**Kick-off memo: powered hand exoskeleton**

Therapists need a wearable aid for people whose right hand stays clenched after a stroke. It opens the four fingers, each by itself. The wearer closes them, and the thumb stays free. We will build five a year.

**What it must do**
- Take each finger from clenched, with the knuckle bent about 70 degrees, to within 15 degrees of straight at both joints.
- Hold 1 kg of resistance at the middle bone of each finger, anywhere in the travel.
- Open at 60 degrees a second.
- Never put more than 70 N on any one finger bone, even if the drive runs away.
- Leave the hand free to close within 2 s of a stop or power cut.

**What it must fit**
- Fingers 24 mm apart, 16 to 22 mm thick at the first bone and 14 to 20 mm at the second.
- Counted from the little finger, the ring, middle and index knuckles lie 12, 12 and 3 mm higher, and 3, 9 and 2 mm further forward.
- A wrist about 60 mm wide, 95 mm behind the knuckles.
- It goes onto a clenched hand, so nothing may have to be slid over a fingertip.

**Limits**
- Worn mass 600 g at most.
- Length 400 mm at most with the fingers straight, without the lines to the supply.
- No electrical part on the wearer. The supply unit is a separate job; it stands beside the chair, on flexible lines.
- No fastening may stand proud on the skin side.
- One finger's drive must be replaceable without taking the frame apart.

**Who makes it**
Our own prototype workshop, which works from sheet and bar. No moulds or press dies will be made, and one technician assembles each unit by hand.

# The design

## What one finger asks for

The load is 1 kg at the middle bone. A plate over the knuckle turns on a pivot behind it and carries a link to the middle bone. The worst place is the open end. There the second loop's screw stands 69 mm ahead of the link's pivot, which is 20 mm ahead of the plate's, and the link turns 1.8 times as fast as the plate. The torque at the plate is 10 N × (20 + 69 × 1.8) mm ≈ 1.45 N m. A light return spring adds 0.07, so I need 1.5 N m over the whole travel.

The second case is a runaway drive. Something must let go of the finger below 70 N, yet hold 10 N.

## Choosing the pull and its path

| Choice | Option | At the brief's limits | Result |
|---|---|---|---|
| Drive | Motors in the supply, sheathed cables | 1.5 N m / 43 mm = 35 N; strong enough, but a geared motor holds the hand when power fails, so each finger needs a clutch | out |
| | Air muscles on the forearm | Nothing electric worn; they go slack when vented | chosen |
| Muscles per finger | One thick | For the same pull it swells to about 16 mm; the wrist leaves 14 mm a finger | out |
| | Two thin | Swell to 11.5 mm; one above the other at the wrist, side by side at the finger | chosen |
| Reaction | Straps alone | Four fingers × 130 N = 520 N sliding along the arm | out |
| | A stiff bar for each finger | The pull closes inside the frame | chosen |
| Middle bone | Link fixed to the plate | Turns only the plate's 50° | out |
| | Crossed four-bar | Link turns 82 to 87° from the same pull | chosen |

## Does the pull last to the open end?

An air muscle weakens as it shortens. The braid's strands lie at 19° when taut and would ring a 15.5 mm bore. At 3.4 bar each muscle pulls 0.34 × π/4 × 15.5² × (3 cos² 19° − 1) = 108 N, or about 104 N after stretching its bladder.

The plate's 50° on a 43 mm arm takes 0.87 × 43 = 37 mm, some 23 % of a muscle about 160 mm long. Shortened by that much, each still pulls an estimated 21 to 28 N.

| | Needed | Given by the pair |
|---|---|---|
| Closed stop | under 1.5 N m | 2 × 104 N × 43 mm = 9 N m |
| Open stop, little finger | 1.4 N m | 1.8 N m |
| Open stop, other fingers | 1.5 N m | 2.1 N m |

The open stop therefore sets the muscle's size, and the surplus at the closed stop is what the loops must guard against.

## Letting go before it hurts

Each finger hangs in two loops. Each loop is a band and a flap, held only by a patch of hook tape. The tape slips at about 0.11 N/mm², and both sides of a loop pull, so:

- First loop: 2 × 0.11 × 24 × 11 = 58 N.
- Second loop: 2 × 0.11 × 12 × 9 = 24 N.

Both exceed the 10 N payload. They also open flat, so they go onto a clenched hand.

## Plates, links and stops

Two 3 mm polycarbonate plates stand 7.1 mm apart, with the 6 mm acetal link between them. They turn on a 4.94 mm sleeve in 5 mm reamed holes. The sleeve is 0.1 mm longer than the bracket is wide, so its screw can't pinch the plates.

A second sleeve, 10 mm above the pivot, does two jobs. It runs in an arc slot in both plates and stops them at each end, and it anchors the slim link that curls the finger link. When the second loop lets go, the slim link carries 24 N × 71 mm / 11.3 mm = 150 N in compression. At its 3.6 × 5.6 mm neck that is 7.4 MPa.

Each muscle pair lies on a clear shoe of 30 mm radius over the plates' rear corners and ends in an aluminium yoke.

## Bars that take the muscles' pull

The loops let go when a pair pulls about 130 N; a jammed mechanism sees the full 210 N. At the little finger's kink the pull passes 31 mm above the middle of a bar 19.5 mm deep and 6 mm thick: 130 × 31 / 380 ≈ 11 MPa in bending. I estimate 13 MPa for the worst bar, and 22 MPa when jammed. Both lie under acetal's yield of about 65 MPa, but repeated load, creep and the twist at the hot bends aren't in these sums and must be worked out before release. The bars also bow by an estimated 2 to 2.5°.

They stand 14 mm apart at the wrist. The little finger's runs straight; the other three are bent outward to the 24 mm finger pitch.

## Making five a year from sheet and bar

| Pieces | Material | Process | What it asks of the shape |
|---|---|---|---|
| Forearm bars, finger links, hose saddle | acetal | laser; three bars bent hot, links slotted by a cutter | flat profiles, reamed holes |
| Anchor plate | acetal | laser, then mill | faced, as sheet runs up to 0.5 mm over |
| Hand plate | aluminium 5052 | laser, brake | slits between tongues |
| Pivot brackets | aluminium 5052 | laser, folded on a mandrel | cheeks drilled in line after folding |
| Cuff | ABS | laser, bent hot, milled | one gentle bend each side |
| Knuckle plates, slim links, shoes | polycarbonate | milled | few set-ups |
| Yokes | aluminium 6061 | milled, anodised | open on all sides |
| Muscle plugs, most spacers, long sleeves | aluminium 6061 | turned | plugs from hexagon bar |
| Rod spacers | acetal | turned | faced to suit the sheet |
| Short sleeves | brass | turned, nickel-plated | – |
| Heel pins | aluminium 7075 | turned | hollow |
| Return springs | spring steel | wire bending | – |
| Straps, flaps, patches, first bands | fabric tape: hook-and-loop, but plain for the first bands | cut, sewn | – |
| Second bands | leather | laser | – |
| Pads | foam | laser | – |

Bought: latex tube, polyester sleeving, binding wire, twine, cable ties, M3 screws and rods, nuts, washers and shims, the wrist strap's ring, push-in Y-pieces and 4 × 2.5 mm hose.

## Air lines

Eight hoses run straight back from the muscles to four Y-pieces in a saddle at the rear of the cuff. The supply brings one 4 mm tube to each. It must give 3.4 bar, throttle the filling, and vent when unpowered.

## Building it and changing a muscle

1. Bind each muscle on the bench; test it for leaks and at 210 N.
2. Build each finger on its own bar: link, plates, bracket, muscles.
3. Thread the four bars on the front rod, slide on the anchor plate, and lock it with the rear rod.
4. Add the hand plate, hoses, saddle, cuff and pads.

A muscle comes off by its hose and two nuts. An inner finger's whole mechanism comes out only after both rods are drawn.

## Check against the brief

| Target | Verdict |
|---|---|
| Clenched, knuckle at 70° | Missed for long fingers: with a 44 mm first bone the middle joint is fully bent 12 to 16° before the closed stop, at about 60° of knuckle; the finger link's heel and the slim link must be worked out anew to curl it less there, which may cost straightness at the open end and changes the link's ratio of 1.8 there, so the 1.5 N m and the slim link's 150 N must be summed again |
| Within 15° of straight | To be tested; estimate 10° at the middle joint; the knuckle is laid out straight, but the bars' bow at the open stop has still to be added |
| 1 kg throughout | To be tested; the estimate at the open stop is 1.8 against 1.4 N m, without friction in the braid |
| 60°/s | To be tested with the supply; the plate's 50° take an estimated 0.85 s, in which the knuckle itself opens from 70° to straight: 70 / 0.85 = 82°/s |
| 70 N on a bone | 58 N by calculation; pull-test every batch of tape |
| Free within 2 s | To be tested with the supply; estimate 1 s |
| Finger sizes | Missed at the top end: the loops reach round a 22 mm finger, but then leave no room between fingers; the little and ring fingers' first loops are turned round, with their screws, so that only two 1 mm flaps meet between the ring and middle fingers: 22 + 2 × 1 = 24 mm, which is the whole pitch, where a band against a flap would press by 1.55 mm; in the two outer gaps a band still meets a flap, which leaves 0.45 mm at 20 mm but takes 22 + 1 + 2.55 = 25.55 mm at 22 mm when one finger passes the next; the second loops take 20 + 1 + 3.05 = 24.05 mm at 20 mm; so the laps of both loops must move from the finger's side to beneath it, and this must be tried on a hand with 22 mm fingers |
| Knuckle offsets, 60 mm wrist | Met; each finger's pivot is set off by its knuckle's height and reach, and the strap turns down 60 mm apart; the 95 mm to the wrist isn't shown: the strap's middle lies 72 mm behind the little finger's pivot, and how far the knuckle lies ahead of that pivot must be worked out |
| Goes onto a clenched hand | Met; both loops open flat |
| 600 g | Budget 460 g; my estimate by pieces is nearer 530 g; to be weighed |
| 400 mm | Met, about 335 mm |
| Nothing electric worn | Met |
| Flush on the skin side | Met for screws and nuts: screws countersunk, nuts sunk, foam over them; missed at the wrist strap, whose ring stands 3 mm inside it and needs a pad or a place outside the strap |
| Drive replaceable | Met; a hose and two nuts for each of the finger's two muscles |

Other trade-offs: the open stop is fixed, not set for each wearer, and a loop let out leaves that finger less straight. The second loop's spare hole lets the finger drop by 9 mm; whether it then stays within 15° is open, and the hole must move if it doesn't. The frame also splints the wrist.

The fixed stop can force a stiff joint, so the open end of the plates' stop slots must be milled to the reach measured on each finger. The muscles pull harder earlier in the travel, so a shortened slot must be tested under a pair's full pull.

The model below has none of these yet: the stop slots milled to measure, the new four-bar, the moved laps and the mended strap ring. All hold up its release.

design.py (build123d, millimetres) builds the pieces and their assembly, and ends with product, the parts list, where each made piece names the folder of its shop programs. Its other words: bodies: what moves as one, the first standing still; joins: how the copies of a body hold; joints: a tree, each at 0 in the pose drawn; holds_by: the pair that keeps a setting, or hand, or load; flexible: thin and springy; stops: copies that meet at the end of a range; loops: pins that close a linkage; springs: their two ends; cables: drawn only; order: each copy with the way it comes from, and how far; show: about six seconds of the product at work; stands: false if it is held, hung or bolted down; mounted: what a wall, door or bench holds; slings: cloth or cord fast to two bodies; yearly: how many are made in a year; spec: the ratings, loads, sizes and flows of such a product; drives: what moves each axis; tools: tool points with their payload. Part 1 of 2:

FILE: design.py
"""Four-finger hand exoskeleton for a right hand, opened by pairs of air muscles."""

from functools import cache
from math import acos, asin, atan2, cos, degrees, hypot, pi, radians, sin, sqrt, tan

from build123d import *


# Layout. X runs to the fingertips, Y from the little finger to the index finger.
FINGERS = ("little", "ring", "middle", "index")
EACH = range(len(FINGERS))
PIVOT_Z = 68  # the little finger's pivot; the frame's heights count from here
FINGER_PITCH = 24
FINGER_Y = [(f - 1.5) * FINGER_PITCH for f in EACH]
FINGER_X = (0, 3, 9, 2)
FINGER_RISE = (0, 12, 12, 3)
FINGER_BENT = (0, 0, -4, -4)
BAR_PITCH = 14
BAR_Y = [FINGER_Y[0] + f * BAR_PITCH for f in EACH]
ARM_Y = sum(BAR_Y) / len(BAR_Y)
# Open, the wearer's finger is straight and in line with the back of the hand, which rises 10 degrees from wrist pad to knuckle pad; shut, its first bone is bent by about 80.
OPEN, SHUT = 18, -32  # travel of the knuckle plates

# Pivots
M3_HOLE, M3_TAP, SINK_D = 3.2, 2.5, 6.8
PIVOT_HOLE, LINK_HOLE, SLEEVE_PLAY = 5, 4, 0.06  # reamed; the play comes off the sleeves
SLEEVE_BORE, SLEEVE_EDGE, LEAD_IN = 3.1, 0.1, 0.3
THRUST_T, THRUST_D, END_PLAY = 0.5, 8, 0.1  # DIN 988 shims beside the link; 0.3 and 0.2 thick ones suit a thicker sheet
CLEAR_T, BLACK_T, BLACK_OVER = 3, 6, 0.5  # acetal sheet is sold up to 0.5 over its size
FORK_PLAY, SLEEVE_PROUD, SPACER_SHORT = 0.5, 0.1, 0.1
GAP = BLACK_T + 2 * THRUST_T + END_PLAY
STACK = GAP + 2 * CLEAR_T
FORK = STACK + FORK_PLAY

# Knuckle plate: sizes along and square to its top edge, from its pivot
PLATE_TILT = -17
PLATE_TOP = 33.5
CORNER_PIN, REAR_PIN, YOKE_PIN, LINK_PIN, NOSE_PIN = (-19, 29), (-17, 23), (6, 29), (21, 27), (52, 7)
PLATE_SCREW_HOLES, PLATE_SLEEVE_HOLES = (CORNER_PIN, REAR_PIN, YOKE_PIN, NOSE_PIN), (((0, 0), PIVOT_HOLE), (LINK_PIN, LINK_HOLE))
PLATE_SPACER_D, PLATE_EDGE = 5, 0.4
PLATE_R, HUB_R, NOSE_R, BROW_R = 5, 5.5, 4.5, 22
BROW_X, TAIL_CORNERS = 22, ((-19, PLATE_TOP - PLATE_R), (-18, 25))
KNUCKLE_NOTCH, REAR_NOTCH = (29, 5, -10), (-22, 12, -7)
STOP_PIN, STOP_SLOT_W, STOP_LOBE_R = (0, 10), 5.6, 6.5  # the stop pin stands in the bracket

# Muscle shoe: a thin, clear bed with rounded flanges, which leads the muscles over the rear corners of both plates. A taut muscle
# presses on it with 3.1 N a millimetre, less than the air in it holds off, so that its bladder isn't pinched
SHOE_AT, SHOE_R, SHOE_T, SHOE_MIDDLE, SHOE_ARC = (-9.5, 7), 30, 1.5, 124, 70
SHOE_W, SHOE_FLAT, SHOE_COVE_R, SHOE_RIM_R, SHOE_END_R = 23, 12, 4, 1, 3
SHOE_HUB_R, SHOE_HOLLOWS = 3.5, ((-8, 17, -6.5), (13, 16.5, -6.5))

# Finger links: circles (x, y, r) that the outline runs round, from the link's pivot. A spare hole moves the second loop out for a long finger.
LINK_R, HEEL_R = 5, 5
LINKS = {
    "short": {"heel": (3, -15), "inside": [(24, -31, -20), (42, -31, -12.5)], "tip": (47, -52), "spare": [], "outside": [(45, -30, 21), (8, -56, 60)]},
    "long": {"heel": (3, -13), "inside": [(26, -34, -24), (45, -36, -19), (52, -43, -10)], "tip": (45, -57), "spare": [(53, -59)],
             "outside": [(57, -52, 14), (42, -39, 33), (20, -48, 50)]},
    "index": {"heel": (3, -13), "inside": [(26, -34, -24), (45, -33, -18)], "tip": (44, -56), "spare": [(52, -55)], "outside": [(46, -33, 28), (20, -48, 50)]},
}
LINK_OF = ("short", "long", "long", "index")
HEEL_SLOT_W, HEEL_CUTTER_D, HEEL_CUTTER_OFF, HEEL_CUTTER_ANGLE = 3, 28, 8.4, 220
HEEL_PIN_D, HEEL_PIN_L, HEEL_PIN_EDGE, HEEL_PRESS_HOLE = 6, 6.4, 0.2, 5.97  # hollow, and shut in between the knuckle plates

# Slim link: a straight strut between the plates, with 150 N in it when the second loop lets go.
# Its hub fills the plates' gap and holds it square; its tongue lies in the heel's slot
SLIM_L, SLIM_T, SLIM_HUB_R, SLIM_EYE_R, SLIM_TONGUE_L = 31.5, 3.6, 4.5, 5, 11
SLIM_HUB_W, SLIM_TONGUE_T, SLIM_EYE = GAP - 0.3, HEEL_SLOT_W - 0.2, HEEL_PIN_D + 0.1
SLIM_NECK, SLIM_NECK_X, SLIM_NECK_R = 5.6, 6.5, 6  # clears the return spring's coil at the closed stop, whichever way up the link goes in

# Return spring
WIRE_D, COIL_D, COIL_PITCH, COIL_TURNS = 0.9, 7, 1.05, 5
FIXED_LEG_ANGLE, MOVING_LEG_ANGLE, MOVING_LEG = 15, 45, 11
HOOK_R, HOOK_L, SPRING_HOLE, SPRING_PRELOAD = 1.5, 2.1, 1.8, 28  # the preload also takes up the play of the coil on its sleeve and of the hook in its hole

# Pivot bracket, from the plate pivot
SHEET_T, SHEET_R = 1.2, 1.2
FLOOR_Z = -7.5
BRACKET_X = (-45, 7)
FLOOR_FRONT, FLOOR_RELIEF = 0, 0.6  # the floor ends under the pivot, so that the plates can swing down past it
CHEEK_TOP, CHEEK_TAIL, CHEEK_SLOPE = 15, 5, (-27, -15)
BAR_SCREWS = ((-40, 0.5), (-19, 5))
FLOOR_SCREWS, CLINCH_HOLE = (-23, -13), 4.2
FLOOR_WINDOW_X, FLOOR_WINDOW = -35.5, (7, 14)

# Forearm bars
BAR_BEND_R, BAR_BEND_X, BAR_FRONT = 6, -94, (-46, -14)
KINK_X, KINK_BOTTOM, KINK_TOPS, KINK_R = -101, -12.5, (7, 8, 9.5, 9), 15
BAR_TOPS = ((14, 16), (13, 9.5), (15, 9.5), (15.5, 9.5))  # at the front bend and at the nose, over the finger's pivot
BAR_HEEL, BAR_SOLE = -5.8, -1
SLOTTED, BAR_SLOT_W = (2, 3), 9  # the middle and index fingers' bars are deeper, and slotted along the middle, which bears no bending
PEAK_Z, SHOULDER_Z = 15, -3
BAR_EDGE, BAR_STEP = 5, 4  # edge distance and run of a step
TENON_Z, TAIL_TOP, TENON_PLAY = (0, 10), 4, (BLACK_OVER + 0.3, 0.3)
TAILED = (0, 3)  # the outer bars run on to the hose saddle
BAR_SEAT, BAR_PRESS, BAR_COLLAR_D = 5, 0.04, 6  # the spacers are pressed through the bar, so its thickness doesn't count in the bracket
ROD_D, WASHER_D = 3, 7
ROD_SPACER_L = BAR_PITCH - BLACK_T  # faced to suit the sheet as measured, so that the bars keep their pitch
FRONT_ROD, FRONT_ROD_L = (KINK_X, -5.5), 75

# Anchor plate, hose saddle and cuff
ANCHOR_X, ANCHOR_T, ANCHOR_W, ANCHOR_TOP, ANCHOR_R = -127, 8, 56, 37, 6  # faced to its thickness, as it stands between the bars' shoulders and the rear rod's spacers
MUSCLE_Z, MUSCLE_PITCH = 26, 11.5  # the two muscles of a pair stand as far apart as they swell
PLUG_HOLE, SEAT_W, SEAT_DEPTH, SEAT_R = 5.1, 8.2, 2.5, 3.5  # an upright groove keeps the hexagons of each pair from turning
REAR_ROD, REAR_ROD_L = (ANCHOR_X - ANCHOR_T - WASHER_D / 2, 4), 60
UPRIGHTS, UPRIGHT_L = (-BAR_PITCH, 0, BAR_PITCH), 55
THIN_NUT_T, NUT_POCKET, NUT_POCKET_DEPTH = 1.5, (9, 5.6), 1.8  # the uprights' lower nuts lie sunk in the cuff and can't turn
SADDLE_X, SADDLE_TOP, SADDLE_SCREWS, SADDLE_TAP = -197, 34, (-BAR_PITCH, BAR_PITCH), 8
SADDLE_WEB, SADDLE_RIM = 3.5, 4
CUFF_Z, CUFF_T, CUFF_CROWN, CUFF_R, CUFF_ANGLE, CUFF_WING = -4, 3, 20, 15, 40, 4  # its wings make it a channel from end to end
CUFF_X = (SADDLE_X - BLACK_T - 3, ANCHOR_X + 2)
CUFF_WINDOW_X, CUFF_WINDOW = -154, (32, 32)
STRAP_WINDOW_Y, STRAP_WINDOW = 11, (10, 18)  # beside the rear strap's screw
PAD_T, CUFF_PAD_T = 3, 5

# Hand plate
HAND_T, HAND_R, HAND_HOLE = 2, 2.5, 4.2  # its holes are wide, so that their countersinks leave a land
WRIST_Z, WRIST_X, WRIST_W = -14, -86, 40
RAMP_X, RAMP_ANGLE, RAMP_Y = -55, 35, (-42, 32)
RAMP_WINDOW, WRIST_WINDOW, WRIST_WINDOW_Y = (20, 30), (20, 11), 11
MIDDLE_SLOT, MIDDLE_SLOT_X = (24, 8), -12
TONGUES, TONGUE_TIP, TONGUE_SLIT = ((0,), (1, 2), (3,)), 3, 6

# Straps
STRAP_W, STRAP_T = 25, 1.5
WRIST_STRAP_X, REAR_STRAP_X = -72, -182
WRIST_R, WRIST_UNDER_R, STRAP_TAIL = 10, 22, 42
RING_WIRE, RING_H, RING_SEAM = 3, 10, 10
FOREARM_R, FOREARM_SIDE, HOOK_LAP = 26, 11, 90
TAPE_T, HOOK_TAB_L, SEAM_GAP = 1, 40, 0.05

# Finger loops. Each is a band from one end of its screw and a flap of loop tape from the other, held only by a patch of hook tape on the band's end.
# The patch lies wholly on the flap at every size
LOOP_SQUEEZE, LOOP_BEND_R = 0.2, 3  # the squeeze is a share of the thickness
PATCH_T, PATCH_LAND, PATCH_END, HOOK_SHEAR = 0.5, 0.5, 150, 0.11  # hook-and-loop tape slips at about 0.11 N a square millimetre
LOOP_TAIL, LOOP_SPARE_HOLE = 15, 9
# drop: from the screw to the finger's middle; round: how far the flap runs on, past the finger's other side
LOOPS = {
    "first": {"span": STACK, "w": 11, "band": TAPE_T, "r": 10, "drop": 22, "flare": 20, "round": 20, "end": 4, "patch": 24, "tail": False},  # fingers of 16 to 24
    "second": {"span": BLACK_T, "w": 9, "band": 1.5, "r": 8.5, "drop": 16.5, "flare": 50, "round": 10, "end": 1, "patch": 12, "tail": True},  # fingers of 14 to 24
}
FIRST_LOOP_ANGLE, SECOND_LOOP_ANGLE = 255, 205
TURNED = (0, 1)  # the little and ring fingers' first loops are turned round, so that only flaps meet between the ring and middle fingers; their screws turn too, to keep their ends off the next band

# Air muscles. The braid's strands lie at 19 degrees when it is taut and would ring a bore of 15.5; it is 6 across at the closed stop and 11.5 at the open one.
BRAID_D, BRAID_BORE = 9, 8.1
WEAVE_DEPTH, WEAVE_STRANDS, WEAVE_ROWS = 0.25, 7, 48  # the weave as a relief
TIE_AT, FOLD_TIE_AT = 2.5, 7.5
REAR_TIE_TURN, FRONT_TIE_TURN = -10, 195  # the ties' heads stand up, clear of the next muscle and the next finger
MUSCLE_L = {1: (156, 161, 167, 161), -1: (158, 165, 172, 166)}  # between the plugs, vented and taut at the closed stop
BLADDER_D, BLADDER_BORE, BLADDER_SQUEEZE = 5, 4.4, 0.05  # thin latex
ARCH = (18, 10, 8, 4)
TWIST, SLACK_PITCH = (0, 10, 28, 42, 48, 54, 68, 84, 90), 9.8  # a pair's turn at even steps along it, and how close it lies midway
PLUG_D, BRAID_GROOVE_D, PLUG_EDGE, COLLAR_AF, COLLAR_L = 5, 4, 0.4, 8, 2.5  # turned from hexagon bar
# Wire binds each end of a braid behind a shoulder that is wider than the wire's coil. The end, fused against fraying,
# is then folded back over wire and shoulder, and two cable ties hold it there
BRAID_GROOVE, SHOULDER_D, SHOULDER_EDGE, BLADDER_GROOVE, PLUG_L, FOLD_L = (0, 5), 6.4, 0.2, (6.5, 9), 11, 9.5
PLUG_X = ANCHOR_X - SEAT_DEPTH + COLLAR_L
SHANK_D, SHANK_L, SHANK_THREAD_L, PLUG_BORE = 5, 12, 5, 1.8  # plain where it is bent, M5 behind the anchor plate
BARB_D, BARB_NECK_D, BARB_TIP_D, BARB_L, BARB_CONE = 3.2, 2.8, 2.4, 6, 3  # 3.2 barb for 4 x 2.5 tube
STUD_D, STUD_L, STUD_THREAD_L = 3, 13, 8.5  # drawn tight; its nut, turned from the front, lets a muscle out by up to 2
STUD_BOSS_D, STUD_BOSS_L = 6, 0.5  # keeps the hexagon off the yoke's fillet
BINDING_D, TWINE_TURNS, WIRE_TURNS, BLADDER_BOUND_D = 0.5, 4, 6, 4.9
BRAID_WALL = (BRAID_D - BRAID_BORE) / 2
BRAID_BOUND_D = BRAID_GROOVE_D + 2 * BRAID_WALL
TIED_D, FOLDED_D = BRAID_BOUND_D + 2 * (BINDING_D + BRAID_WALL), SHOULDER_D + 2 * (2 * BRAID_WALL + SEAM_GAP)

# Muscle yoke, from its screw. A spine runs under its foot, whose long heel takes the muscles' tipping to the plates' edges
YOKE_W, YOKE_AXIS, YOKE_TOP, YOKE_R, YOKE_WAIST_R = 17.5, 12, 15, 3, 7
YOKE_X, YOKE_SEAT_X, YOKE_HEAD_X, YOKE_FOOT_T, YOKE_FILLET = (-11, 12.5), 7.2, 10, 1.8, 0.5
YOKE_SPINE, YOKE_LUG_X, YOKE_LUG, YOKE_LUG_R = 3, (-3.5, 3.5), 3.2, 1.5
YOKE_SHOULDER = PLATE_TOP - YOKE_PIN[1]
YOKE_SEAT = YOKE_AXIS - COLLAR_AF / 2 - 0.1  # the plugs' hexagons lie on it and can't turn

# Hoses
HOSE_D, HOSE_BORE = 4, 2.5  # standard 4 x 2.5 air tube
Y_D, Y_SEAT, Y_L, Y_COLLAR, Y_SOCKET = 10, 9.9, 15, 2, 5  # push-in ports for 4 mm tube
PORT_TIE_TURN = -50  # a tie behind the saddle keeps each port in its seat

# Standard parts
WASHER_T = 0.5
TIE_W, TIE_T, TIE_HEAD, TIE_STUB = 2.5, 1, (5, 4.7, 3.6), 0.5

UP = (Align.CENTER, Align.CENTER, Align.MIN)
DOWN = (Align.CENTER, Align.CENTER, Align.MAX)


# ---------------------------------------------------------------- outlines and folding

def polar(r, angle):
    return Vector(r * cos(radians(angle)), r * sin(radians(angle)))


def bearing(way):
    return degrees(atan2(way.Y, way.X))


def turned(point, angle):
    return Vector(*point).rotate(Axis.Z, angle)


def band(circles):
    """The outline that a band takes anticlockwise round circles (x, y, r); a negative r is a hollow."""
    pairs = list(zip(circles, circles[1:] + circles[:1]))
    ways = [degrees(atan2(b[1] - a[1], b[0] - a[0]) + asin((a[2] - b[2]) / hypot(b[0] - a[0], b[1] - a[1]))) for a, b in pairs]
    with BuildSketch() as outline:
        with BuildLine():
            for (a, b), way, onward in zip(pairs, ways, ways[1:] + ways[:1]):
                turn = (onward - way) % 360 - 360 * (b[2] < 0)
                Line(Vector(*a[:2]) + polar(a[2], way - 90), Vector(*b[:2]) + polar(b[2], way - 90))
                ThreePointArc(*[Vector(*b[:2]) + polar(b[2], way - 90 + turn * part) for part in (0, 0.5, 1)])
        make_face()
    return outline.sketch


def cornered(corners):
    """The outline through corners (x, y) or (x, y, radius)."""
    with BuildSketch() as outline:
        Polygon(*[corner[:2] for corner in corners], align=None)
        for x, y, radius in [corner for corner in corners if len(corner) == 3]:
            fillet(outline.vertices().sort_by_distance((x, y, 0))[0], radius)
    return Sketch([face if face.normal_at().Z > 0 else -face for face in outline.faces()])


def k_factor(radius, t):
    return 0.38 if radius <= t else 0.43 if radius <= 3 * t else 0.5


def bend_zones(steps, t, start=0):
    """(from, to, angle, radius) of each bend in the flat, for steps of (straight before it, angle, inner radius)."""
    zones = []
    for straight, angle, radius in steps:
        zones.append((start + straight, start + straight + radians(abs(angle)) * (radius + k_factor(radius, t) * t), angle, radius))
        start = zones[-1][1]
    return zones


def strip(blank, x, length, y=0, width=1000):
    return blank & Face.make_rect(length, width, Plane((x, y, 0)))


def folded(blank, t, ahead, behind=()):
    """The blank, t thick, bent at the zones ahead of x = 0 and behind it; a positive angle folds up."""
    with BuildPart() as sheet:
        for way, zones in ((1, ahead), (-1, behind)):
            place, start = Location(), 0
            for begin, end, angle, radius in [*zones, (1000, 1000, 0, 0)]:
                flat = strip(blank, way * (start + begin) / 2, begin - start)
                for face in flat.faces() if flat else []:
                    extrude(place * face, t, dir=Plane(place).z_dir)
                if angle:
                    across = strip(blank, way * (begin + end) / 2, (end - begin) / 2).bounding_box()
                    section = Face.make_rect(across.size.Y, t, Plane((way * begin, across.center().Y, t / 2), (0, 1, 0), (way, 0, 0)))
                    centre = Pos(way * begin, 0, t + radius if angle > 0 else -radius)
                    revolve(place * section, Axis((0, 0, 0), (0, -way * angle, 0)).located(place * centre), abs(angle))
                    place = place * centre * Rot(0, -way * angle, 0) * centre.inverse() * Pos(way * (begin - end), 0, 0)
                start = end
    return sheet.part


def lathe_section(points):
    """The half section through points (r, z), to be revolved about Z."""
    with BuildSketch(Plane.XZ) as section:
        Polygon(*points, align=None)
    return section.sketch


# ---------------------------------------------------------------- finger mechanism

SLIM_STEP = SLIM_L - SLIM_TONGUE_L
SLIM_HOLES = [((0, 0), PIVOT_HOLE), ((SLIM_L, 0), SLIM_EYE)]
BRACKET_W = FORK + 2 * SHEET_T

# The long sleeves pass through both cheeks and stand proud of them, so that their screws can't pinch the plates.
LONG_SLEEVE_D, LONG_SLEEVE_L, SHORT_SLEEVE_D = PIVOT_HOLE - SLEEVE_PLAY, BRACKET_W + SLEEVE_PROUD, LINK_HOLE - SLEEVE_PLAY
BAR_SPACER_D, BAR_SPACER_L = BAR_SEAT + BAR_PRESS, FORK - SPACER_SHORT
BAR_COLLAR_L = (BAR_SPACER_L - BLACK_T) / 2

# The stop pin's way through the plate; the slot's ends close on the pin at the ends of travel.
STOP_R = hypot(*STOP_PIN)
STOP_INSET = degrees((STOP_SLOT_W - LONG_SLEEVE_D) / 2 / STOP_R)
STOP_ARC = (90 - PLATE_TILT - OPEN + STOP_INSET, 90 - PLATE_TILT - SHUT - STOP_INSET)

COIL_SWEEP = 360 * COIL_TURNS + MOVING_LEG_ANGLE - FIXED_LEG_ANGLE
COIL_L = COIL_PITCH * COIL_SWEEP / 360
FIXED_LEG = (-FLOOR_Z - SHEET_T - WIRE_D / 2 - COIL_D / 2 * cos(radians(FIXED_LEG_ANGLE))) / sin(radians(FIXED_LEG_ANGLE))
COIL_START = polar(COIL_D / 2, FIXED_LEG_ANGLE - 90) + Vector(0, 0, -COIL_L / 2)
COIL_END = polar(COIL_D / 2, MOVING_LEG_ANGLE - 90) + Vector(0, 0, COIL_L / 2)
SPRING_FOOT = COIL_START - polar(FIXED_LEG, FIXED_LEG_ANGLE)
SPRING_HOOK = COIL_END + polar(MOVING_LEG + HOOK_R, MOVING_LEG_ANGLE)
SPRING_HOLE_AT = tuple(turned(tuple(SPRING_HOOK), -PLATE_TILT))[:2]


def plate_outline():
    slot_end = polar(STOP_R, STOP_ARC[1])
    return band([(0, 0, HUB_R), KNUCKLE_NOTCH, (*NOSE_PIN, NOSE_R), (BROW_X, PLATE_TOP - BROW_R, BROW_R),
                 *[(*corner, PLATE_R) for corner in TAIL_CORNERS], REAR_NOTCH, (slot_end.X, slot_end.Y, STOP_LOBE_R)])


def stop_slot():
    with BuildSketch() as slot:
        SlotArc(Edge.make_three_point_arc(*[polar(STOP_R, angle) for angle in (STOP_ARC[0], sum(STOP_ARC) / 2, STOP_ARC[1])]), STOP_SLOT_W)
    return slot.sketch


def make_knuckle_plate():
    with BuildPart() as plate:
        extrude(plate_outline(), CLEAR_T, dir=(0, 0, 1))
        chamfer(plate.edges().filter_by(Plane.XY), PLATE_EDGE)
        extrude(stop_slot(), CLEAR_T, dir=(0, 0, 1), mode=Mode.SUBTRACT)
        with Locations(*PLATE_SCREW_HOLES):
            Hole(M3_HOLE / 2)
        for spot, d in PLATE_SLEEVE_HOLES:
            with Locations((*spot, CLEAR_T)):
                CounterSinkHole(d / 2, d / 2 + LEAD_IN, counter_sink_angle=90)
        with Locations(SPRING_HOLE_AT):
            Hole(SPRING_HOLE / 2)
    return plate.part


# The shoe stands about the centre of its bed, with the bed's middle on Y.
SHOE_PLACE = Pos(*SHOE_AT) * Rot(0, 0, SHOE_MIDDLE - 90)
SHOE_CORNER_HOLE, SHOE_HUB = [tuple((SHOE_PLACE.inverse() * Pos(*pin)).position)[:2] for pin in (CORNER_PIN, REAR_PIN)]
SHOE_RIM_SLOPE = degrees(asin((SHOE_W / 2 - SHOE_RIM_R - SHOE_FLAT / 2) / (SHOE_COVE_R + SHOE_RIM_R)))
SHOE_RIM = SHOE_R + SHOE_COVE_R - (SHOE_COVE_R + SHOE_RIM_R) * cos(radians(SHOE_RIM_SLOPE))


def shoe_outline():
    """A sector of the bed on a web, which runs down to the hub. The flanges run out at both ends."""
    rear_hollow, front_hollow = SHOE_HOLLOWS
    front, rear = [tuple(polar(SHOE_R - SHOE_T / 2, 90 + way * SHOE_ARC / 2))[:2] for way in (-1, 1)]
    with BuildSketch() as outline:
        add(band([(*SHOE_HUB, SHOE_HUB_R), front_hollow, (*front, SHOE_T), (SHOE_R, 2 * SHOE_R, 1), (-SHOE_R, 2 * SHOE_R, 1), (*rear, SHOE_T), rear_hollow]))
        Circle(SHOE_RIM + SHOE_RIM_R + 0.2, mode=Mode.INTERSECT)
        fillet(outline.vertices().sort_by_distance((0, 0, 0))[-2:], SHOE_END_R)
    return outline.sketch


def make_muscle_shoe():
    flat, rim, side = SHOE_FLAT / 2, SHOE_W / 2 - SHOE_RIM_R, SHOE_W / 2
    cove_end = Vector(SHOE_R + SHOE_COVE_R, flat) + polar(SHOE_COVE_R, 180 - SHOE_RIM_SLOPE)
    with BuildPart() as shoe:
        with BuildSketch(Plane.XZ):
            with BuildLine():
                Line((SHOE_R, 0), (SHOE_R, flat))
                TangentArc((SHOE_R, flat), cove_end, tangent=(0, 1))
                ThreePointArc(cove_end, (SHOE_RIM + SHOE_RIM_R, rim), (SHOE_RIM, side))
                Polyline((SHOE_RIM, side), (SHOE_R - SHOE_T, side), (SHOE_R - SHOE_T, GAP / 2), (1, GAP / 2), (1, 0))
                mirror(about=Plane.XZ)
            make_face()
        revolve(axis=Axis.Z, revolution_arc=180)
        extrude(shoe_outline(), SHOE_W, both=True, mode=Mode.INTERSECT)
        with Locations(SHOE_HUB):
            Hole(M3_HOLE / 2)
        with Locations(SHOE_CORNER_HOLE):
            Hole(3 / 2)
    return shoe.part


def link_outline(size):
    link = LINKS[size]
    return band([(0, 0, LINK_R), (*link["heel"], HEEL_R), *link["inside"], (*link["tip"], LINK_R), *link["outside"]])


def link_holes(size):
    link = LINKS[size]
    return [((0, 0), LINK_HOLE), (link["heel"], HEEL_PRESS_HOLE), *[(spot, M3_HOLE) for spot in (link["tip"], *link["spare"])]]


def heel_cutter(size):
    return Vector(*LINKS[size]["heel"]) + polar(HEEL_CUTTER_OFF, HEEL_CUTTER_ANGLE)


def make_finger_link(size):
    with BuildPart() as link:
        extrude(link_outline(size), BLACK_T, dir=(0, 0, 1))
        for spot, d in link_holes(size):
            with Locations((*spot, BLACK_T)):
                CounterSinkHole(d / 2, d / 2 + HEEL_PIN_EDGE, counter_sink_angle=90)
        with Locations(heel_cutter(size) + Vector(0, 0, BLACK_T / 2)):
            Cylinder(HEEL_CUTTER_D / 2, HEEL_SLOT_W, mode=Mode.SUBTRACT)
    return link.part


def slim_outline():
    below, above = [(SLIM_NECK_X, way * (SLIM_NECK / 2 + SLIM_NECK_R), -SLIM_NECK_R) for way in (-1, 1)]
    shoulder = (2 * SLIM_NECK_X, 0, SLIM_HUB_R)
    return band([(0, 0, SLIM_HUB_R), below, shoulder, (SLIM_L, 0, SLIM_EYE_R), shoulder, above])


def make_slim_link():
    with BuildPart() as link:
        extrude(slim_outline(), SLIM_T / 2, both=True)
        Cylinder(SLIM_HUB_R, SLIM_HUB_W)
        with Locations(*[(SLIM_L, 0, way * (SLIM_TONGUE_T + SLIM_T) / 2) for way in (1, -1)]):
            Box(2 * SLIM_TONGUE_L, 4 * SLIM_EYE_R, SLIM_T, mode=Mode.SUBTRACT)
        for (spot, d), t in zip(SLIM_HOLES, (SLIM_HUB_W, SLIM_TONGUE_T)):
            with Locations((*spot, t / 2)):
                CounterSinkHole(d / 2, d / 2 + HEEL_PIN_EDGE, counter_sink_angle=90)
    return link.part


def make_sleeve(d, length, edge=SLEEVE_EDGE):
    with BuildPart() as sleeve:
        Cylinder(d / 2, length, align=UP)
        chamfer(sleeve.edges().filter_by(GeomType.CIRCLE), edge)
        Hole(SLEEVE_BORE / 2)
    return sleeve.part


def make_bar_spacer():
    with BuildPart() as spacer:
        Cylinder(BAR_SPACER_D / 2, BAR_SPACER_L, align=UP)
        Cylinder(BAR_COLLAR_D / 2, BAR_COLLAR_L, align=UP)
        ends = spacer.edges().filter_by(GeomType.CIRCLE).group_by(Axis.Z)
        chamfer(ends[0] + ends[-1], LEAD_IN)
        Hole(SLEEVE_BORE / 2)
    return spacer.part


def make_return_spring():
    leg = polar(1, MOVING_LEG_ANGLE)
    knee = SPRING_HOOK + Vector(0, 0, HOOK_R)
    coil = Pos(0, 0, -COIL_L / 2) * Rot(0, 0, FIXED_LEG_ANGLE - 90) * Edge.make_helix(COIL_PITCH, COIL_L, COIL_D / 2)
    with BuildPart() as spring:
        with BuildLine() as wire:
            Line(SPRING_FOOT, COIL_START)
            add(coil)
            Line(COIL_END, COIL_END + leg * MOVING_LEG)
            TangentArc(COIL_END + leg * MOVING_LEG, knee, tangent=leg)
            Line(knee, knee + Vector(0, 0, HOOK_L))
        sweep(Face(Wire.make_circle(WIRE_D / 2, Plane(SPRING_FOOT, z_dir=polar(1, FIXED_LEG_ANGLE)))), wire.wire())
    return spring.part


BRACKET_BENDS = bend_zones([(FORK / 2 - SHEET_R, 90, SHEET_R)], SHEET_T)
BRACKET_HOLES = [((0, 0), PIVOT_HOLE), (STOP_PIN, PIVOT_HOLE), *[(spot, M3_HOLE) for spot in BAR_SCREWS]]


def bracket_blank():
    """X runs across the bracket, Y toward the fingertip."""
    rear, front = BRACKET_X
    pivot = BRACKET_BENDS[0][1] - FLOOR_Z - SHEET_T - SHEET_R
    ear = BRACKET_BENDS[0][1] + FLOOR_RELIEF
    cheek = [(pivot + CHEEK_TAIL, rear, 4), (pivot + CHEEK_TAIL, CHEEK_SLOPE[0], 8), (pivot + CHEEK_TOP, CHEEK_SLOPE[1], 14), (pivot + CHEEK_TOP, front, 7),
             (ear, front, 5), (ear, FLOOR_FRONT, 0.5)]
    with BuildSketch() as blank:
        add(cornered(cheek + [(-x, y, r) for x, y, r in reversed(cheek)]))
        with Locations((0, FLOOR_WINDOW_X)):
            RectangleRounded(*FLOOR_WINDOW, 2, mode=Mode.SUBTRACT)
    return blank.sketch


def make_pivot_bracket():
    with BuildPart() as bracket:
        add(folded(bracket_blank(), SHEET_T, BRACKET_BENDS, BRACKET_BENDS))
        with Locations(*[(0, x) for x in FLOOR_SCREWS]):
            Hole(CLINCH_HOLE / 2)
        for (x, z), d in BRACKET_HOLES:
            with Locations(Plane.YZ), Locations((x, z - FLOOR_Z)):
                Hole(d / 2)
    return bracket.part


def yoke_plan():
    """As wide as the plates at its heel, and as the pair of plugs at its head."""
    half = [(YOKE_X[0], STACK / 2), (YOKE_LUG_X[1], STACK / 2, YOKE_WAIST_R), (YOKE_SEAT_X, YOKE_W / 2), (YOKE_X[1], YOKE_W / 2)]
    return cornered([(x, -y, *r) for x, y, *r in half] + half[::-1])


def make_muscle_yoke():
    """Its spine and lug lie between the plates and its foot on their top edges."""
    (rear, front), foot, spine = YOKE_X, YOKE_SHOULDER + YOKE_FOOT_T, YOKE_SHOULDER - YOKE_SPINE
    with BuildPart() as yoke:
        extrude(cornered([(rear, YOKE_SHOULDER), (front, YOKE_SHOULDER), (front, YOKE_TOP), (YOKE_HEAD_X, YOKE_TOP), (YOKE_HEAD_X, YOKE_SEAT, YOKE_FILLET),
                          (YOKE_SEAT_X, YOKE_SEAT), (YOKE_SEAT_X, foot, YOKE_FILLET), (rear, foot)]), YOKE_W / 2, both=True)
        fillet(yoke.edges().filter_by(Axis.X).group_by(Axis.Y)[-1], YOKE_R)
        extrude(Plane.XZ * yoke_plan(), YOKE_TOP, dir=(0, 1, 0), mode=Mode.INTERSECT)
        extrude(cornered([(rear, YOKE_SHOULDER), (rear, spine), (YOKE_LUG_X[0], spine, YOKE_LUG_R), (YOKE_LUG_X[0], -YOKE_LUG), (YOKE_LUG_X[1], -YOKE_LUG),
                          (YOKE_LUG_X[1], spine, YOKE_LUG_R), (YOKE_HEAD_X, spine), (YOKE_HEAD_X, YOKE_SHOULDER)]), GAP / 2, both=True)
        Hole(M3_HOLE / 2)
        with Locations(Plane.YZ), Locations((YOKE_AXIS, -MUSCLE_PITCH / 2), (YOKE_AXIS, MUSCLE_PITCH / 2)):
            Hole(M3_HOLE / 2)
    return yoke.part


def loop_layer(which, band):
    """Thickness and inner radius of a loop's band or flap; the band lies round flap and patch."""
    loop = LOOPS[which]
    return (loop["band"], loop["r"] + TAPE_T + SEAM_GAP + PATCH_T) if band else (TAPE_T, loop["r"])


def loop_bends(which, band):
    """From the screw: down the neck, out along a slant, and round the finger."""
    loop, (t, radius) = LOOPS[which], loop_layer(which, band)
    flare = radians(loop["flare"])
    slant = (radius * cos(flare) - loop["span"] / 2 - (LOOP_BEND_R + t) * (1 - cos(flare))) / sin(flare)
    neck = loop["drop"] - (LOOP_BEND_R + t + radius) * sin(flare) - slant * cos(flare)
    return bend_zones([(neck, loop["flare"], LOOP_BEND_R), (slant, -loop["flare"] - (PATCH_END if band else 180 + loop["round"]), radius)], t)


def loop_blank(which, band):
    loop = LOOPS[which]
    tail, end = LOOP_TAIL if loop["tail"] else loop["w"] / 2, loop_bends(which, band)[-1][1] + (1 if band else loop["end"])
    with BuildSketch() as blank:
        with Locations((loop["w"] / 2 - tail, 0)):
            Circle(loop["w"] / 2)
            Rectangle(end + tail - loop["w"] / 2, loop["w"], align=(Align.MIN, Align.CENTER))
        with Locations((0, 0), *[(-LOOP_SPARE_HOLE, 0)] * loop["tail"]):
            Circle(M3_HOLE / 2, mode=Mode.SUBTRACT)
    return blank.sketch


def make_loop(which, band):
    return folded(loop_blank(which, band), loop_layer(which, band)[0], loop_bends(which, band))


def patch_bends(which):
    radius = loop_layer(which, True)[1] - PATCH_T
    return bend_zones([(PATCH_LAND, -degrees((LOOPS[which]["patch"] - 2 * PATCH_LAND) / (radius + PATCH_T / 2)), radius)], PATCH_T)


def patch_blank(which):
    with BuildSketch() as blank:
        Rectangle(LOOPS[which]["patch"], LOOPS[which]["w"], align=(Align.MIN, Align.CENTER))
    return blank.sketch


def make_patch(which):
    return folded(patch_blank(which), PATCH_T, patch_bends(which))


def patch_place(which):
    """On the inside of the band's end, in the band's coordinates."""
    (_, _, turn, radius), = patch_bends(which)
    return Pos(LOOPS[which]["drop"], 0, -LOOPS[which]["span"] / 2) * Rot(0, PATCH_END + turn, 0) * Pos(-PATCH_LAND, 0, radius)


# ---------------------------------------------------------------- frame

def bar_bends(f):
    """Two opposite bends lead the bar from its place at the wrist out to its finger. X counts from the front rod."""
    fan, run, radius = FINGER_Y[f] - BAR_Y[f], FINGER_X[f] + BAR_FRONT[0] - BAR_BEND_X, BAR_BEND_R + BLACK_T / 2
    slant = sqrt(run ** 2 + fan ** 2 - 4 * radius * fan)
    angle = degrees(atan2(fan - 2 * radius, run) + atan2(2 * radius, slant))
    return bend_zones([(BAR_BEND_X - KINK_X, -angle, BAR_BEND_R), (slant, angle, BAR_BEND_R)], BLACK_T)


def bar_blank(f):
    """Both edges are level across the bends, and every hollow between the tenon and the nose has a radius."""
    (_, valley, _, _), (knee, front, _, _) = bar_bends(f)
    rise, (knee_top, nose_top) = FINGER_RISE[f], BAR_TOPS[f]
    pivot = front - BAR_FRONT[0]
    shoulder, tenon_end, tail_end = ANCHOR_X - KINK_X, REAR_ROD[0] - BAR_EDGE - KINK_X, SADDLE_X - BLACK_T - 1 - KINK_X
    nose, step = pivot + BAR_FRONT[1], pivot + FLOOR_SCREWS[0] - BAR_EDGE
    level = [(front, rise + knee_top)] if FINGER_Y[f] != BAR_Y[f] else []
    tail = [(SADDLE_X + 1 - KINK_X, TAIL_TOP, 4), (tail_end, TAIL_TOP, 1), (tail_end, TENON_Z[0], 1)] if f in TAILED else [(tenon_end, TENON_Z[0], 2)]
    foot, head = Vector(valley + BAR_STEP / 2, (KINK_BOTTOM + KINK_TOPS[f]) / 2), Vector(knee - BAR_STEP / 2, rise + (BAR_HEEL + knee_top) / 2)
    with BuildSketch() as blank:
        add(cornered([(tenon_end, TENON_Z[1], 2), *tail, (shoulder, TENON_Z[0]), (shoulder, SHOULDER_Z), (-BAR_EDGE, KINK_BOTTOM, 6), (valley, KINK_BOTTOM),
                      (knee - BAR_STEP, rise + BAR_HEEL, KINK_R), (step - BAR_STEP, rise + BAR_HEEL, 3), (step + BAR_STEP / 2, rise + BAR_SOLE, 3), (nose, rise + BAR_SOLE, 2),
                      (nose, rise + nose_top, 3), *level, (knee, rise + knee_top), (valley + BAR_STEP, KINK_TOPS[f], KINK_R), (-BAR_STEP, KINK_TOPS[f], KINK_R),
                      (shoulder + BAR_STEP, PEAK_Z, 3), (shoulder, PEAK_Z), (shoulder, TENON_Z[1])]))
        if f in SLOTTED:
            with Locations((foot + head) / 2):
                SlotOverall((head - foot).length - BAR_STEP, BAR_SLOT_W, rotation=bearing(head - foot), mode=Mode.SUBTRACT)
    return blank.sketch


def bar_holes(f):
    return [((x - KINK_X, z), M3_HOLE) for x, z in (FRONT_ROD, REAR_ROD)] + [((FINGER_X[f] + x - KINK_X, FINGER_RISE[f] + z), BAR_SEAT) for x, z in BAR_SCREWS]


def make_forearm_bar(f):
    with BuildPart() as bar:
        add(folded(bar_blank(f), BLACK_T, [zone for zone in bar_bends(f) if FINGER_Y[f] != BAR_Y[f]]))
        for spot, d in bar_holes(f):
            with Locations(spot):
                Hole(d / 2)
    return bar.part


COLUMNS = [y - ARM_Y for y in BAR_Y]
SADDLE_FOOT = TAIL_TOP + SADDLE_RIM - CUFF_Z
PLUG_HOLES = [(y, MUSCLE_Z + way * MUSCLE_PITCH / 2) for y in COLUMNS for way in (1, -1)]


def bulkhead_blank(top, mortise_top, bars):
    """Stands on the cuff, with a mortise for each of these bars."""
    with BuildSketch() as blank:
        with Locations((0, (top + CUFF_Z) / 2)):
            Rectangle(ANCHOR_W, top - CUFF_Z)
        fillet(blank.vertices().group_by(Axis.Y)[-1], ANCHOR_R)
        fillet(blank.vertices().group_by(Axis.Y)[0], 2)
        with Locations(*[(COLUMNS[f], (TENON_Z[0] + mortise_top) / 2) for f in bars]):
            Rectangle(BLACK_T + TENON_PLAY[0], mortise_top - TENON_Z[0] + TENON_PLAY[1], mode=Mode.SUBTRACT)
    return blank.sketch


def anchor_blank():
    return bulkhead_blank(ANCHOR_TOP, TENON_Z[1], EACH)


def make_anchor_plate():
    with BuildPart() as plate:
        extrude(anchor_blank(), ANCHOR_T)
        with BuildSketch(Plane.XY.offset(ANCHOR_T)):
            with Locations(*[(y, ANCHOR_TOP) for y in COLUMNS]):
                RectangleRounded(SEAT_W, 2 * (ANCHOR_TOP - PEAK_Z), SEAT_R)
        extrude(amount=-SEAT_DEPTH, mode=Mode.SUBTRACT)
        with Locations(*[(y, z, ANCHOR_T - SEAT_DEPTH) for y, z in PLUG_HOLES]):
            CounterSinkHole(PLUG_HOLE / 2, PLUG_HOLE / 2 + LEAD_IN, counter_sink_angle=90)
        with Locations(Plane.XZ), Locations(*[(y, ANCHOR_T / 2) for y in UPRIGHTS]):
            Hole(M3_HOLE / 2)
    return plate.part


def saddle_blank():
    low, high = CUFF_Z + SADDLE_FOOT, MUSCLE_Z - Y_D / 2 - SADDLE_WEB
    with BuildSketch() as blank:
        add(bulkhead_blank(SADDLE_TOP, TAIL_TOP, TAILED))
        with Locations((0, (low + high) / 2)):
            RectangleRounded(ANCHOR_W - 2 * SADDLE_RIM, high - low, 3, mode=Mode.SUBTRACT)
        with Locations((0, CUFF_Z)):
            Rectangle(2 * (SADDLE_SCREWS[1] - SADDLE_WEB), 2 * SADDLE_FOOT + 1, mode=Mode.SUBTRACT)
    return blank.sketch


def make_hose_saddle():
    with BuildPart() as saddle:
        extrude(saddle_blank(), BLACK_T)
        with Locations(*[(y, MUSCLE_Z, BLACK_T) for y in COLUMNS]):
            CounterSinkHole(Y_SEAT / 2, Y_SEAT / 2 + LEAD_IN, counter_sink_angle=90)
        with Locations(Plane.XZ.offset(-CUFF_Z)), Locations(*[(y, BLACK_T / 2) for y in SADDLE_SCREWS]):
            Hole(3 / 2, SADDLE_TAP)
            Hole(M3_TAP / 2, SADDLE_FOOT + 1)
    return saddle.part


CUFF_BENDS = bend_zones([(CUFF_CROWN, -CUFF_ANGLE, CUFF_R)], CUFF_T)
CUFF_POCKETS = [(y, ANCHOR_X - ANCHOR_T / 2) for y in UPRIGHTS]
CUFF_HOLES = [*[(y, SADDLE_X - BLACK_T / 2) for y in SADDLE_SCREWS], (0, REAR_STRAP_X)]


def cuff_blank():
    """X runs across the arm, Y toward the hand."""
    with BuildSketch() as blank:
        with Locations((0, sum(CUFF_X) / 2)):
            RectangleRounded(2 * (CUFF_BENDS[0][1] + CUFF_WING), CUFF_X[1] - CUFF_X[0], CUFF_WING - 0.5)
        with Locations((0, CUFF_WINDOW_X)):
            RectangleRounded(*CUFF_WINDOW, 5, mode=Mode.SUBTRACT)
        with Locations((-STRAP_WINDOW_Y, REAR_STRAP_X - 1), (STRAP_WINDOW_Y, REAR_STRAP_X - 1)):
            RectangleRounded(*STRAP_WINDOW, 3, mode=Mode.SUBTRACT)
    return blank.sketch


def make_cuff():
    with BuildPart() as cuff:
        add(folded(cuff_blank(), CUFF_T, CUFF_BENDS, CUFF_BENDS))
        with Locations(Plane.XY.rotated((0, 180, 0))), Locations(*CUFF_HOLES):
            CounterSinkHole(M3_HOLE / 2, SINK_D / 2, counter_sink_angle=90)
        with BuildSketch(), Locations(*CUFF_POCKETS):
            SlotOverall(*NUT_POCKET)
        extrude(amount=NUT_POCKET_DEPTH, mode=Mode.SUBTRACT)
        with Locations(*CUFF_POCKETS):
            Hole(M3_HOLE / 2)
    return cuff.part


def tongue_bends(tongue):
    """Up the ramp and level again under the tongue's brackets. X counts from the wrist strap."""
    climb = FINGER_RISE[tongue[0]] + FLOOR_Z - WRIST_Z
    slant = (climb - (2 * HAND_R + HAND_T) * (1 - cos(radians(RAMP_ANGLE)))) / sin(radians(RAMP_ANGLE))
    return bend_zones([(RAMP_X - WRIST_STRAP_X, RAMP_ANGLE, HAND_R), (slant, -RAMP_ANGLE, HAND_R)], HAND_T)


def on_tongue(tongue, x):
    """Where a place x on the level part of a tongue lies in the flat."""
    (start, foot, _, _), (knee, level, _, _) = tongue_bends(tongue)
    run = (2 * HAND_R + HAND_T) * sin(radians(RAMP_ANGLE)) + (knee - foot) * cos(radians(RAMP_ANGLE))
    return level + x - WRIST_STRAP_X - start - run


def tongue_sides(tongue):
    half = (FINGER_PITCH - TONGUE_SLIT) / 2
    return FINGER_Y[tongue[0]] - half, FINGER_Y[tongue[-1]] + half


def hand_plate_blank():
    foot = tongue_bends(TONGUES[0])[0][1]
    rear, waist = WRIST_X - WRIST_STRAP_X, STRAP_W / 2 + 0.5
    near, far = ARM_Y - WRIST_W / 2, ARM_Y + WRIST_W / 2
    (a0, a1), (b0, b1), (c0, c1) = [tongue_sides(tongue) for tongue in TONGUES]
    a, ring, b, c = [on_tongue(tongue, FINGER_X[f] + TONGUE_TIP) for tongue in TONGUES for f in tongue]
    a_root, c_root = foot + 3, tongue_bends(TONGUES[2])[1][0] - 5
    with BuildSketch() as blank:
        add(cornered([(rear, near, 3), (waist, near, 1), (waist, RAMP_Y[0], 3), (foot + 1, RAMP_Y[0]), (foot + 6, a0), (a, a0, 4), (a, a1, 4),
                      (a_root, a1, 1.5), (a_root, b0, 1.5), (ring, b0, 4), (ring, 0, 2), (b, 0, 3), (b, b1, 4), (c_root, b1, 1.5), (c_root, c0, 1.5), (c, c0, 4),
                      (c, c1, 4), (c_root, c1, 6), (foot + 2, RAMP_Y[1]), (waist, RAMP_Y[1], 3), (waist, far, 1), (rear, far, 3)]))
        with Locations(((foot + tongue_bends(TONGUES[1])[1][0]) / 2, 0)):
            RectangleRounded(*RAMP_WINDOW, 5, mode=Mode.SUBTRACT)
        with Locations((0, ARM_Y - WRIST_WINDOW_Y), (0, ARM_Y + WRIST_WINDOW_Y)):
            RectangleRounded(*WRIST_WINDOW, 3, mode=Mode.SUBTRACT)
        with Locations((on_tongue(TONGUES[1], MIDDLE_SLOT_X), 0)):
            SlotOverall(*MIDDLE_SLOT, mode=Mode.SUBTRACT)
    return blank.sketch


# On the skin side: the strap's screw, and two for each bracket
HAND_PLATE_HOLES = [(0, ARM_Y, 0)] + [(FINGER_X[f] + x - WRIST_STRAP_X, FINGER_Y[f], FINGER_RISE[f] + FLOOR_Z - WRIST_Z) for f in EACH for x in FLOOR_SCREWS]


def make_hand_plate():
    with BuildPart() as plate:
        for tongue in TONGUES:
            lane = strip(hand_plate_blank(), 0, 300, sum(tongue_sides(tongue)) / 2, len(tongue) * FINGER_PITCH)
            add(folded(lane, HAND_T, tongue_bends(tongue)))
        with Locations(*[Pos(*spot) * Rot(180, 0, 0) for spot in HAND_PLATE_HOLES]):
            CounterSinkHole(HAND_HOLE / 2, SINK_D / 2, counter_sink_angle=90)
    return plate.part


# Pads: length, width and thickness. They go on last, over the flush screws and nuts.
PADS = {
    "knuckle": (31, FINGER_PITCH - TONGUE_SLIT, PAD_T),
    "wrist": (STRAP_W + 3, WRIST_W - 4, PAD_T),
    "cuff": (CUFF_X[1] - CUFF_X[0], 2 * CUFF_CROWN, CUFF_PAD_T),
}


def pad_blank(where):
    with BuildSketch() as blank:
        RectangleRounded(*PADS[where][:2], 3)
    return blank.sketch


def make_pad(where):
    with BuildPart() as pad:
        extrude(pad_blank(where), PADS[where][2])
    return pad.part


# The wrist strap is loop tape, loops outward. It is sewn round the ring's top bar, runs round the wrist and through the ring;
# folded back there, the hook tab on its tail grips its loops.
WRIST_DROP = PIVOT_Z + WRIST_Z
FOLD_ANGLE, DROOP_ANGLE, DROOP_R = 20, 12, 10
WRIST_UNDER = WRIST_W + 2 * WRIST_R - WRIST_UNDER_R + 2
FOLD_SLANT = (RING_WIRE / 2 * (1 + cos(radians(FOLD_ANGLE))) - (LOOP_BEND_R + STRAP_T) * (1 - cos(radians(FOLD_ANGLE))) - SEAM_GAP) / sin(radians(FOLD_ANGLE))
DROOP_SLANT = (RING_WIRE - TAPE_T - (2 * DROOP_R + STRAP_T) * (1 - cos(radians(DROOP_ANGLE)))) / sin(radians(DROOP_ANGLE))
WRIST_STRAP_BENDS = (
    bend_zones([(WRIST_W / 2, -90, WRIST_R), (WRIST_DROP - WRIST_R - WRIST_UNDER_R - STRAP_T - RING_WIRE, -90, WRIST_UNDER_R),
                (WRIST_UNDER, DROOP_ANGLE, DROOP_R), (DROOP_SLANT, -DROOP_ANGLE, DROOP_R)], STRAP_T),
    bend_zones([(WRIST_W / 2, -90, WRIST_R), (WRIST_DROP - WRIST_R - RING_H - RING_WIRE / 2, -180 - FOLD_ANGLE, RING_WIRE / 2), (FOLD_SLANT, FOLD_ANGLE, LOOP_BEND_R)], STRAP_T))
WRIST_STRAP_ENDS = (STRAP_TAIL, RING_SEAM)
DROOP_RUN = (2 * DROOP_R + STRAP_T) * sin(radians(DROOP_ANGLE)) + DROOP_SLANT * cos(radians(DROOP_ANGLE))
TAIL_END_Y = ARM_Y + WRIST_W / 2 + WRIST_R - WRIST_UNDER_R - WRIST_UNDER - DROOP_RUN - STRAP_TAIL

# The rear strap is back-to-back tape, and laps over itself under the forearm, hooks to loops.
LAP = STRAP_T + SEAM_GAP
REAR_UNDER = 2 * (CUFF_CROWN + CUFF_R + CUFF_T - FOREARM_R)
REAR_STRAP_BENDS = (
    bend_zones([(CUFF_CROWN, -90, CUFF_R + CUFF_T), (FOREARM_SIDE, -90, FOREARM_R)], STRAP_T),
    bend_zones([(CUFF_CROWN, -90, CUFF_R + CUFF_T), (FOREARM_SIDE + LAP, -90, FOREARM_R), (REAR_UNDER, -HOOK_LAP, FOREARM_R + LAP)], STRAP_T))
REAR_STRAP_ENDS = (REAR_UNDER - 1, FOREARM_SIDE - 1)


def strap_blank(bends, ends):
    ahead, behind = [zones[-1][1] + end for zones, end in zip(bends, ends)]
    with BuildSketch() as blank:
        with Locations(((ahead - behind) / 2, 0)):
            RectangleRounded(ahead + behind, STRAP_W, 3)
        Circle(M3_HOLE / 2, mode=Mode.SUBTRACT)
    return blank.sketch


def make_wrist_strap():
    return folded(strap_blank(WRIST_STRAP_BENDS, WRIST_STRAP_ENDS), STRAP_T, *WRIST_STRAP_BENDS)

def hook_tab_blank():
    with BuildSketch() as blank:
        RectangleRounded(STRAP_W, HOOK_TAB_L, 3)
    return blank.sketch


def make_hook_tab():
    with BuildPart() as tab:
        extrude(hook_tab_blank(), TAPE_T)
    return tab.part


def make_rear_strap():
    return folded(strap_blank(REAR_STRAP_BENDS, REAR_STRAP_ENDS), STRAP_T, *REAR_STRAP_BENDS)


def make_strap_ring():
    with BuildPart() as ring:
        with BuildSketch(mode=Mode.PRIVATE) as way:
            RectangleRounded(STRAP_W + 2 * RING_WIRE + 2, RING_H, RING_WIRE)
        sweep(Face(Wire.make_circle(RING_WIRE / 2, Plane.YZ.shift_origin((0, RING_H / 2, 0)))), way.sketch.wire())
    return ring.part


# ---------------------------------------------------------------- air muscles, hidden inside their braids

def plug_head():
    """(r, z) from the collar to the nose: the braid's groove, the shoulder and the bladder's groove."""
    land, braid, shoulder, bladder = PLUG_D / 2, BRAID_GROOVE_D / 2, SHOULDER_D / 2, BLADDER_BORE / 2
    (a, b), (c, d) = BRAID_GROOVE, BLADDER_GROOVE
    return [(braid, a), (braid, b), (shoulder - SHOULDER_EDGE, b), (shoulder, b + SHOULDER_EDGE), (shoulder, c - SHOULDER_EDGE), (shoulder - SHOULDER_EDGE, c),
            (bladder, c), (bladder, d), (land, d), (land, PLUG_L - PLUG_EDGE), (land - PLUG_EDGE, PLUG_L)]


def inlet_tail():
    """(r, z) from the barb's tip to the collar."""
    shank, thread, tip = SHANK_D / 2, -SHANK_L, -SHANK_L - BARB_L
    return [(BARB_TIP_D / 2, tip), (BARB_D / 2, tip + BARB_CONE), (BARB_NECK_D / 2, tip + BARB_CONE), (BARB_NECK_D / 2, thread), (shank - PLUG_EDGE, thread),
            (shank, thread + PLUG_EDGE), (shank, -COLLAR_L)]


def blind_tail():
    stud, boss, seat = STUD_D / 2, STUD_BOSS_D / 2, -COLLAR_L - STUD_BOSS_L
    return [(stud - PLUG_EDGE, -STUD_L), (stud, PLUG_EDGE - STUD_L), (stud, seat), (boss, seat), (boss, -COLLAR_L)]


def make_plug(tail, bore=0):
    with BuildPart() as plug:
        revolve(lathe_section([(bore / 2, tail[0][1]), *tail, *plug_head(), (bore / 2, PLUG_L)]), Axis.Z)
        with BuildSketch():
            RegularPolygon(COLLAR_AF / 2, 6, major_radius=False)
            Circle(STUD_D / 2, mode=Mode.SUBTRACT)
        extrude(amount=-COLLAR_L)
    return plug.part


def make_inlet_plug():
    return make_plug(inlet_tail(), PLUG_BORE)


def make_blind_plug():
    return make_plug(blind_tail())


def finger_frame(f):
    """At the plate pivot: X to the fingertip, Y up, Z to the little finger's side."""
    return Pos(FINGER_X[f], FINGER_Y[f], PIVOT_Z + FINGER_RISE[f]) * Rot(90, 0, 0)


def plate_frame(f):
    return finger_frame(f) * Rot(0, 0, PLATE_TILT + FINGER_BENT[f])


def link_frame(f):
    """The slim link holds the heel at its length from the stop pin, so the link curls as the plates turn."""
    pivot, heel = turned(LINK_PIN, PLATE_TILT + FINGER_BENT[f]), Vector(*LINKS[LINK_OF[f]]["heel"])
    back = Vector(*STOP_PIN) - pivot
    spread = degrees(acos((back.length ** 2 + heel.length ** 2 - SLIM_L ** 2) / (2 * back.length * heel.length)))
    return finger_frame(f) * Pos(pivot) * Rot(0, 0, bearing(back) + spread - bearing(heel))


def heel_frame(f):
    return link_frame(f) * Pos(*LINKS[LINK_OF[f]]["heel"])


def slim_frame(f):
    heel = (finger_frame(f).inverse() * heel_frame(f)).position
    return finger_frame(f) * Pos(*STOP_PIN) * Rot(0, 0, bearing(heel - Vector(*STOP_PIN)))


def spring_frame(f):
    """The coil floats on its sleeve, with its foot on the bracket's floor and its hook pressing down in its hole."""
    turn = 0.8 * FINGER_BENT[f]
    return finger_frame(f) * Pos(0, SPRING_FOOT.Y - turned(SPRING_FOOT, turn).Y) * Rot(0, 0, turn)


MUSCLES = [(f, side) for f in EACH for side in (1, -1)]  # 1: on top at the anchor and on the little finger's side at the yoke


def inlet_place(f, side):
    return Pos(PLUG_X, BAR_Y[f], PIVOT_Z + MUSCLE_Z + side * MUSCLE_PITCH / 2) * Rot(0, 90, 0)


def blind_place(f, side):
    return plate_frame(f) * Pos(YOKE_PIN[0] + YOKE_HEAD_X - STUD_BOSS_L - COLLAR_L, YOKE_PIN[1] + YOKE_AXIS, side * MUSCLE_PITCH / 2) * Rot(0, -90, 0)


def muscle_ends(f, side):
    """Both plugs, seen from the inlet plug."""
    return Location(), inlet_place(f, side).inverse() * blind_place(f, side)


@cache
def muscle_way(f, side):
    """From plug to plug. The pair arches over the wrist, turns from one above the other to side by side, and lies on the shoe."""
    start = Vector(PLUG_X + PLUG_L, BAR_Y[f], PIVOT_Z + MUSCLE_Z)
    crest = (plate_frame(f) * Pos(*SHOE_AT) * Pos(-BRAID_D / 3, SHOE_R + BRAID_D / 2 + 3 * WEAVE_DEPTH)).position
    ways = Vector(1, 0, 0), Plane(plate_frame(f)).x_dir
    reach = (crest - start).length / 5
    leaves, arrives = start + ways[0] * reach, crest - ways[1] * reach
    middle = Edge.make_bezier(start, leaves, (leaves + arrives) / 2 + Vector(0, 0, ARCH[f]), arrives, crest)
    points = []
    for i, twist in enumerate(TWIST):
        part = i / (len(TWIST) - 1)
        way, apart = middle % part, (MUSCLE_PITCH - (MUSCLE_PITCH - SLACK_PITCH) * sin(pi * part)) / 2
        across = Vector(0, 0, 1).cross(way).normalized()
        points.append(middle @ part + (way.cross(across) * cos(radians(twist)) - across * sin(radians(twist))) * side * apart)
    return inlet_place(f, side).inverse() * Edge.make_spline([*points, (blind_place(f, side) * Pos(0, 0, PLUG_L)).position], ways, scale=False)


def stations(f, side, count):
    way, (rear, front) = muscle_way(f, side), [Plane(end).offset(PLUG_L) for end in muscle_ends(f, side)]
    spots = [(rear.origin, rear.z_dir), *[(way @ (i / count), way % (i / count)) for i in range(1, count)], (front.origin, -front.z_dir)]
    return [Plane(spot, heading.cross(Vector(0, 1, 0)), heading) for spot, heading in spots]


def circles_along(f, side, d):
    return [Face(Wire.make_circle(d / 2, plane)) for plane in stations(f, side, 16)]


def weave_on(plane, row):
    """The braid's section: its strands lie over and under by turns."""
    depth = WEAVE_DEPTH if 0 < row < WEAVE_ROWS else 0
    points = [plane.from_local_coords(polar(BRAID_D / 2 + depth * (-1) ** (i + row), 180 * i / WEAVE_STRANDS)) for i in range(2 * WEAVE_STRANDS)]
    return Face(Wire([Edge.make_spline(points, periodic=True, parameters=list(range(len(points) + 1)))]))


def braid_end():
    """The section of a braid's end: over the shoulder, down into the groove, round the wire and back over both."""
    (a, b), d, wall = BRAID_GROOVE, BLADDER_GROOVE[1], BRAID_WALL
    groove, bound, tied, shoulder, fold = [size / 2 for size in (BRAID_GROOVE_D, BRAID_BOUND_D, TIED_D, SHOULDER_D, FOLDED_D)]
    turn, rise = a + 2 * SEAM_GAP, b - wall
    return lathe_section([(BRAID_BORE / 2, PLUG_L), (shoulder, FOLD_L), (shoulder, b), (groove, b), (groove, turn), (tied, turn), (tied, rise - 1.5 * wall), (fold, rise),
                          (fold, d), (fold - wall, d), (fold - wall, rise), (tied - wall, rise - wall), (tied - wall, turn + wall), (bound, turn + wall), (bound, rise),
                          (shoulder, rise), (shoulder + wall, b), (shoulder + wall, FOLD_L), ((BRAID_D + WEAVE_DEPTH) / 2, PLUG_L)])


def make_braid(f, side):
    with BuildPart() as braid:
        loft([weave_on(plane, row) for row, plane in enumerate(stations(f, side, WEAVE_ROWS))], ruled=True)
        loft(circles_along(f, side, BRAID_BORE - WEAVE_DEPTH), mode=Mode.SUBTRACT)
        for end in muscle_ends(f, side):
            revolve(end * braid_end(), Axis.Z.located(end))
    return braid.part
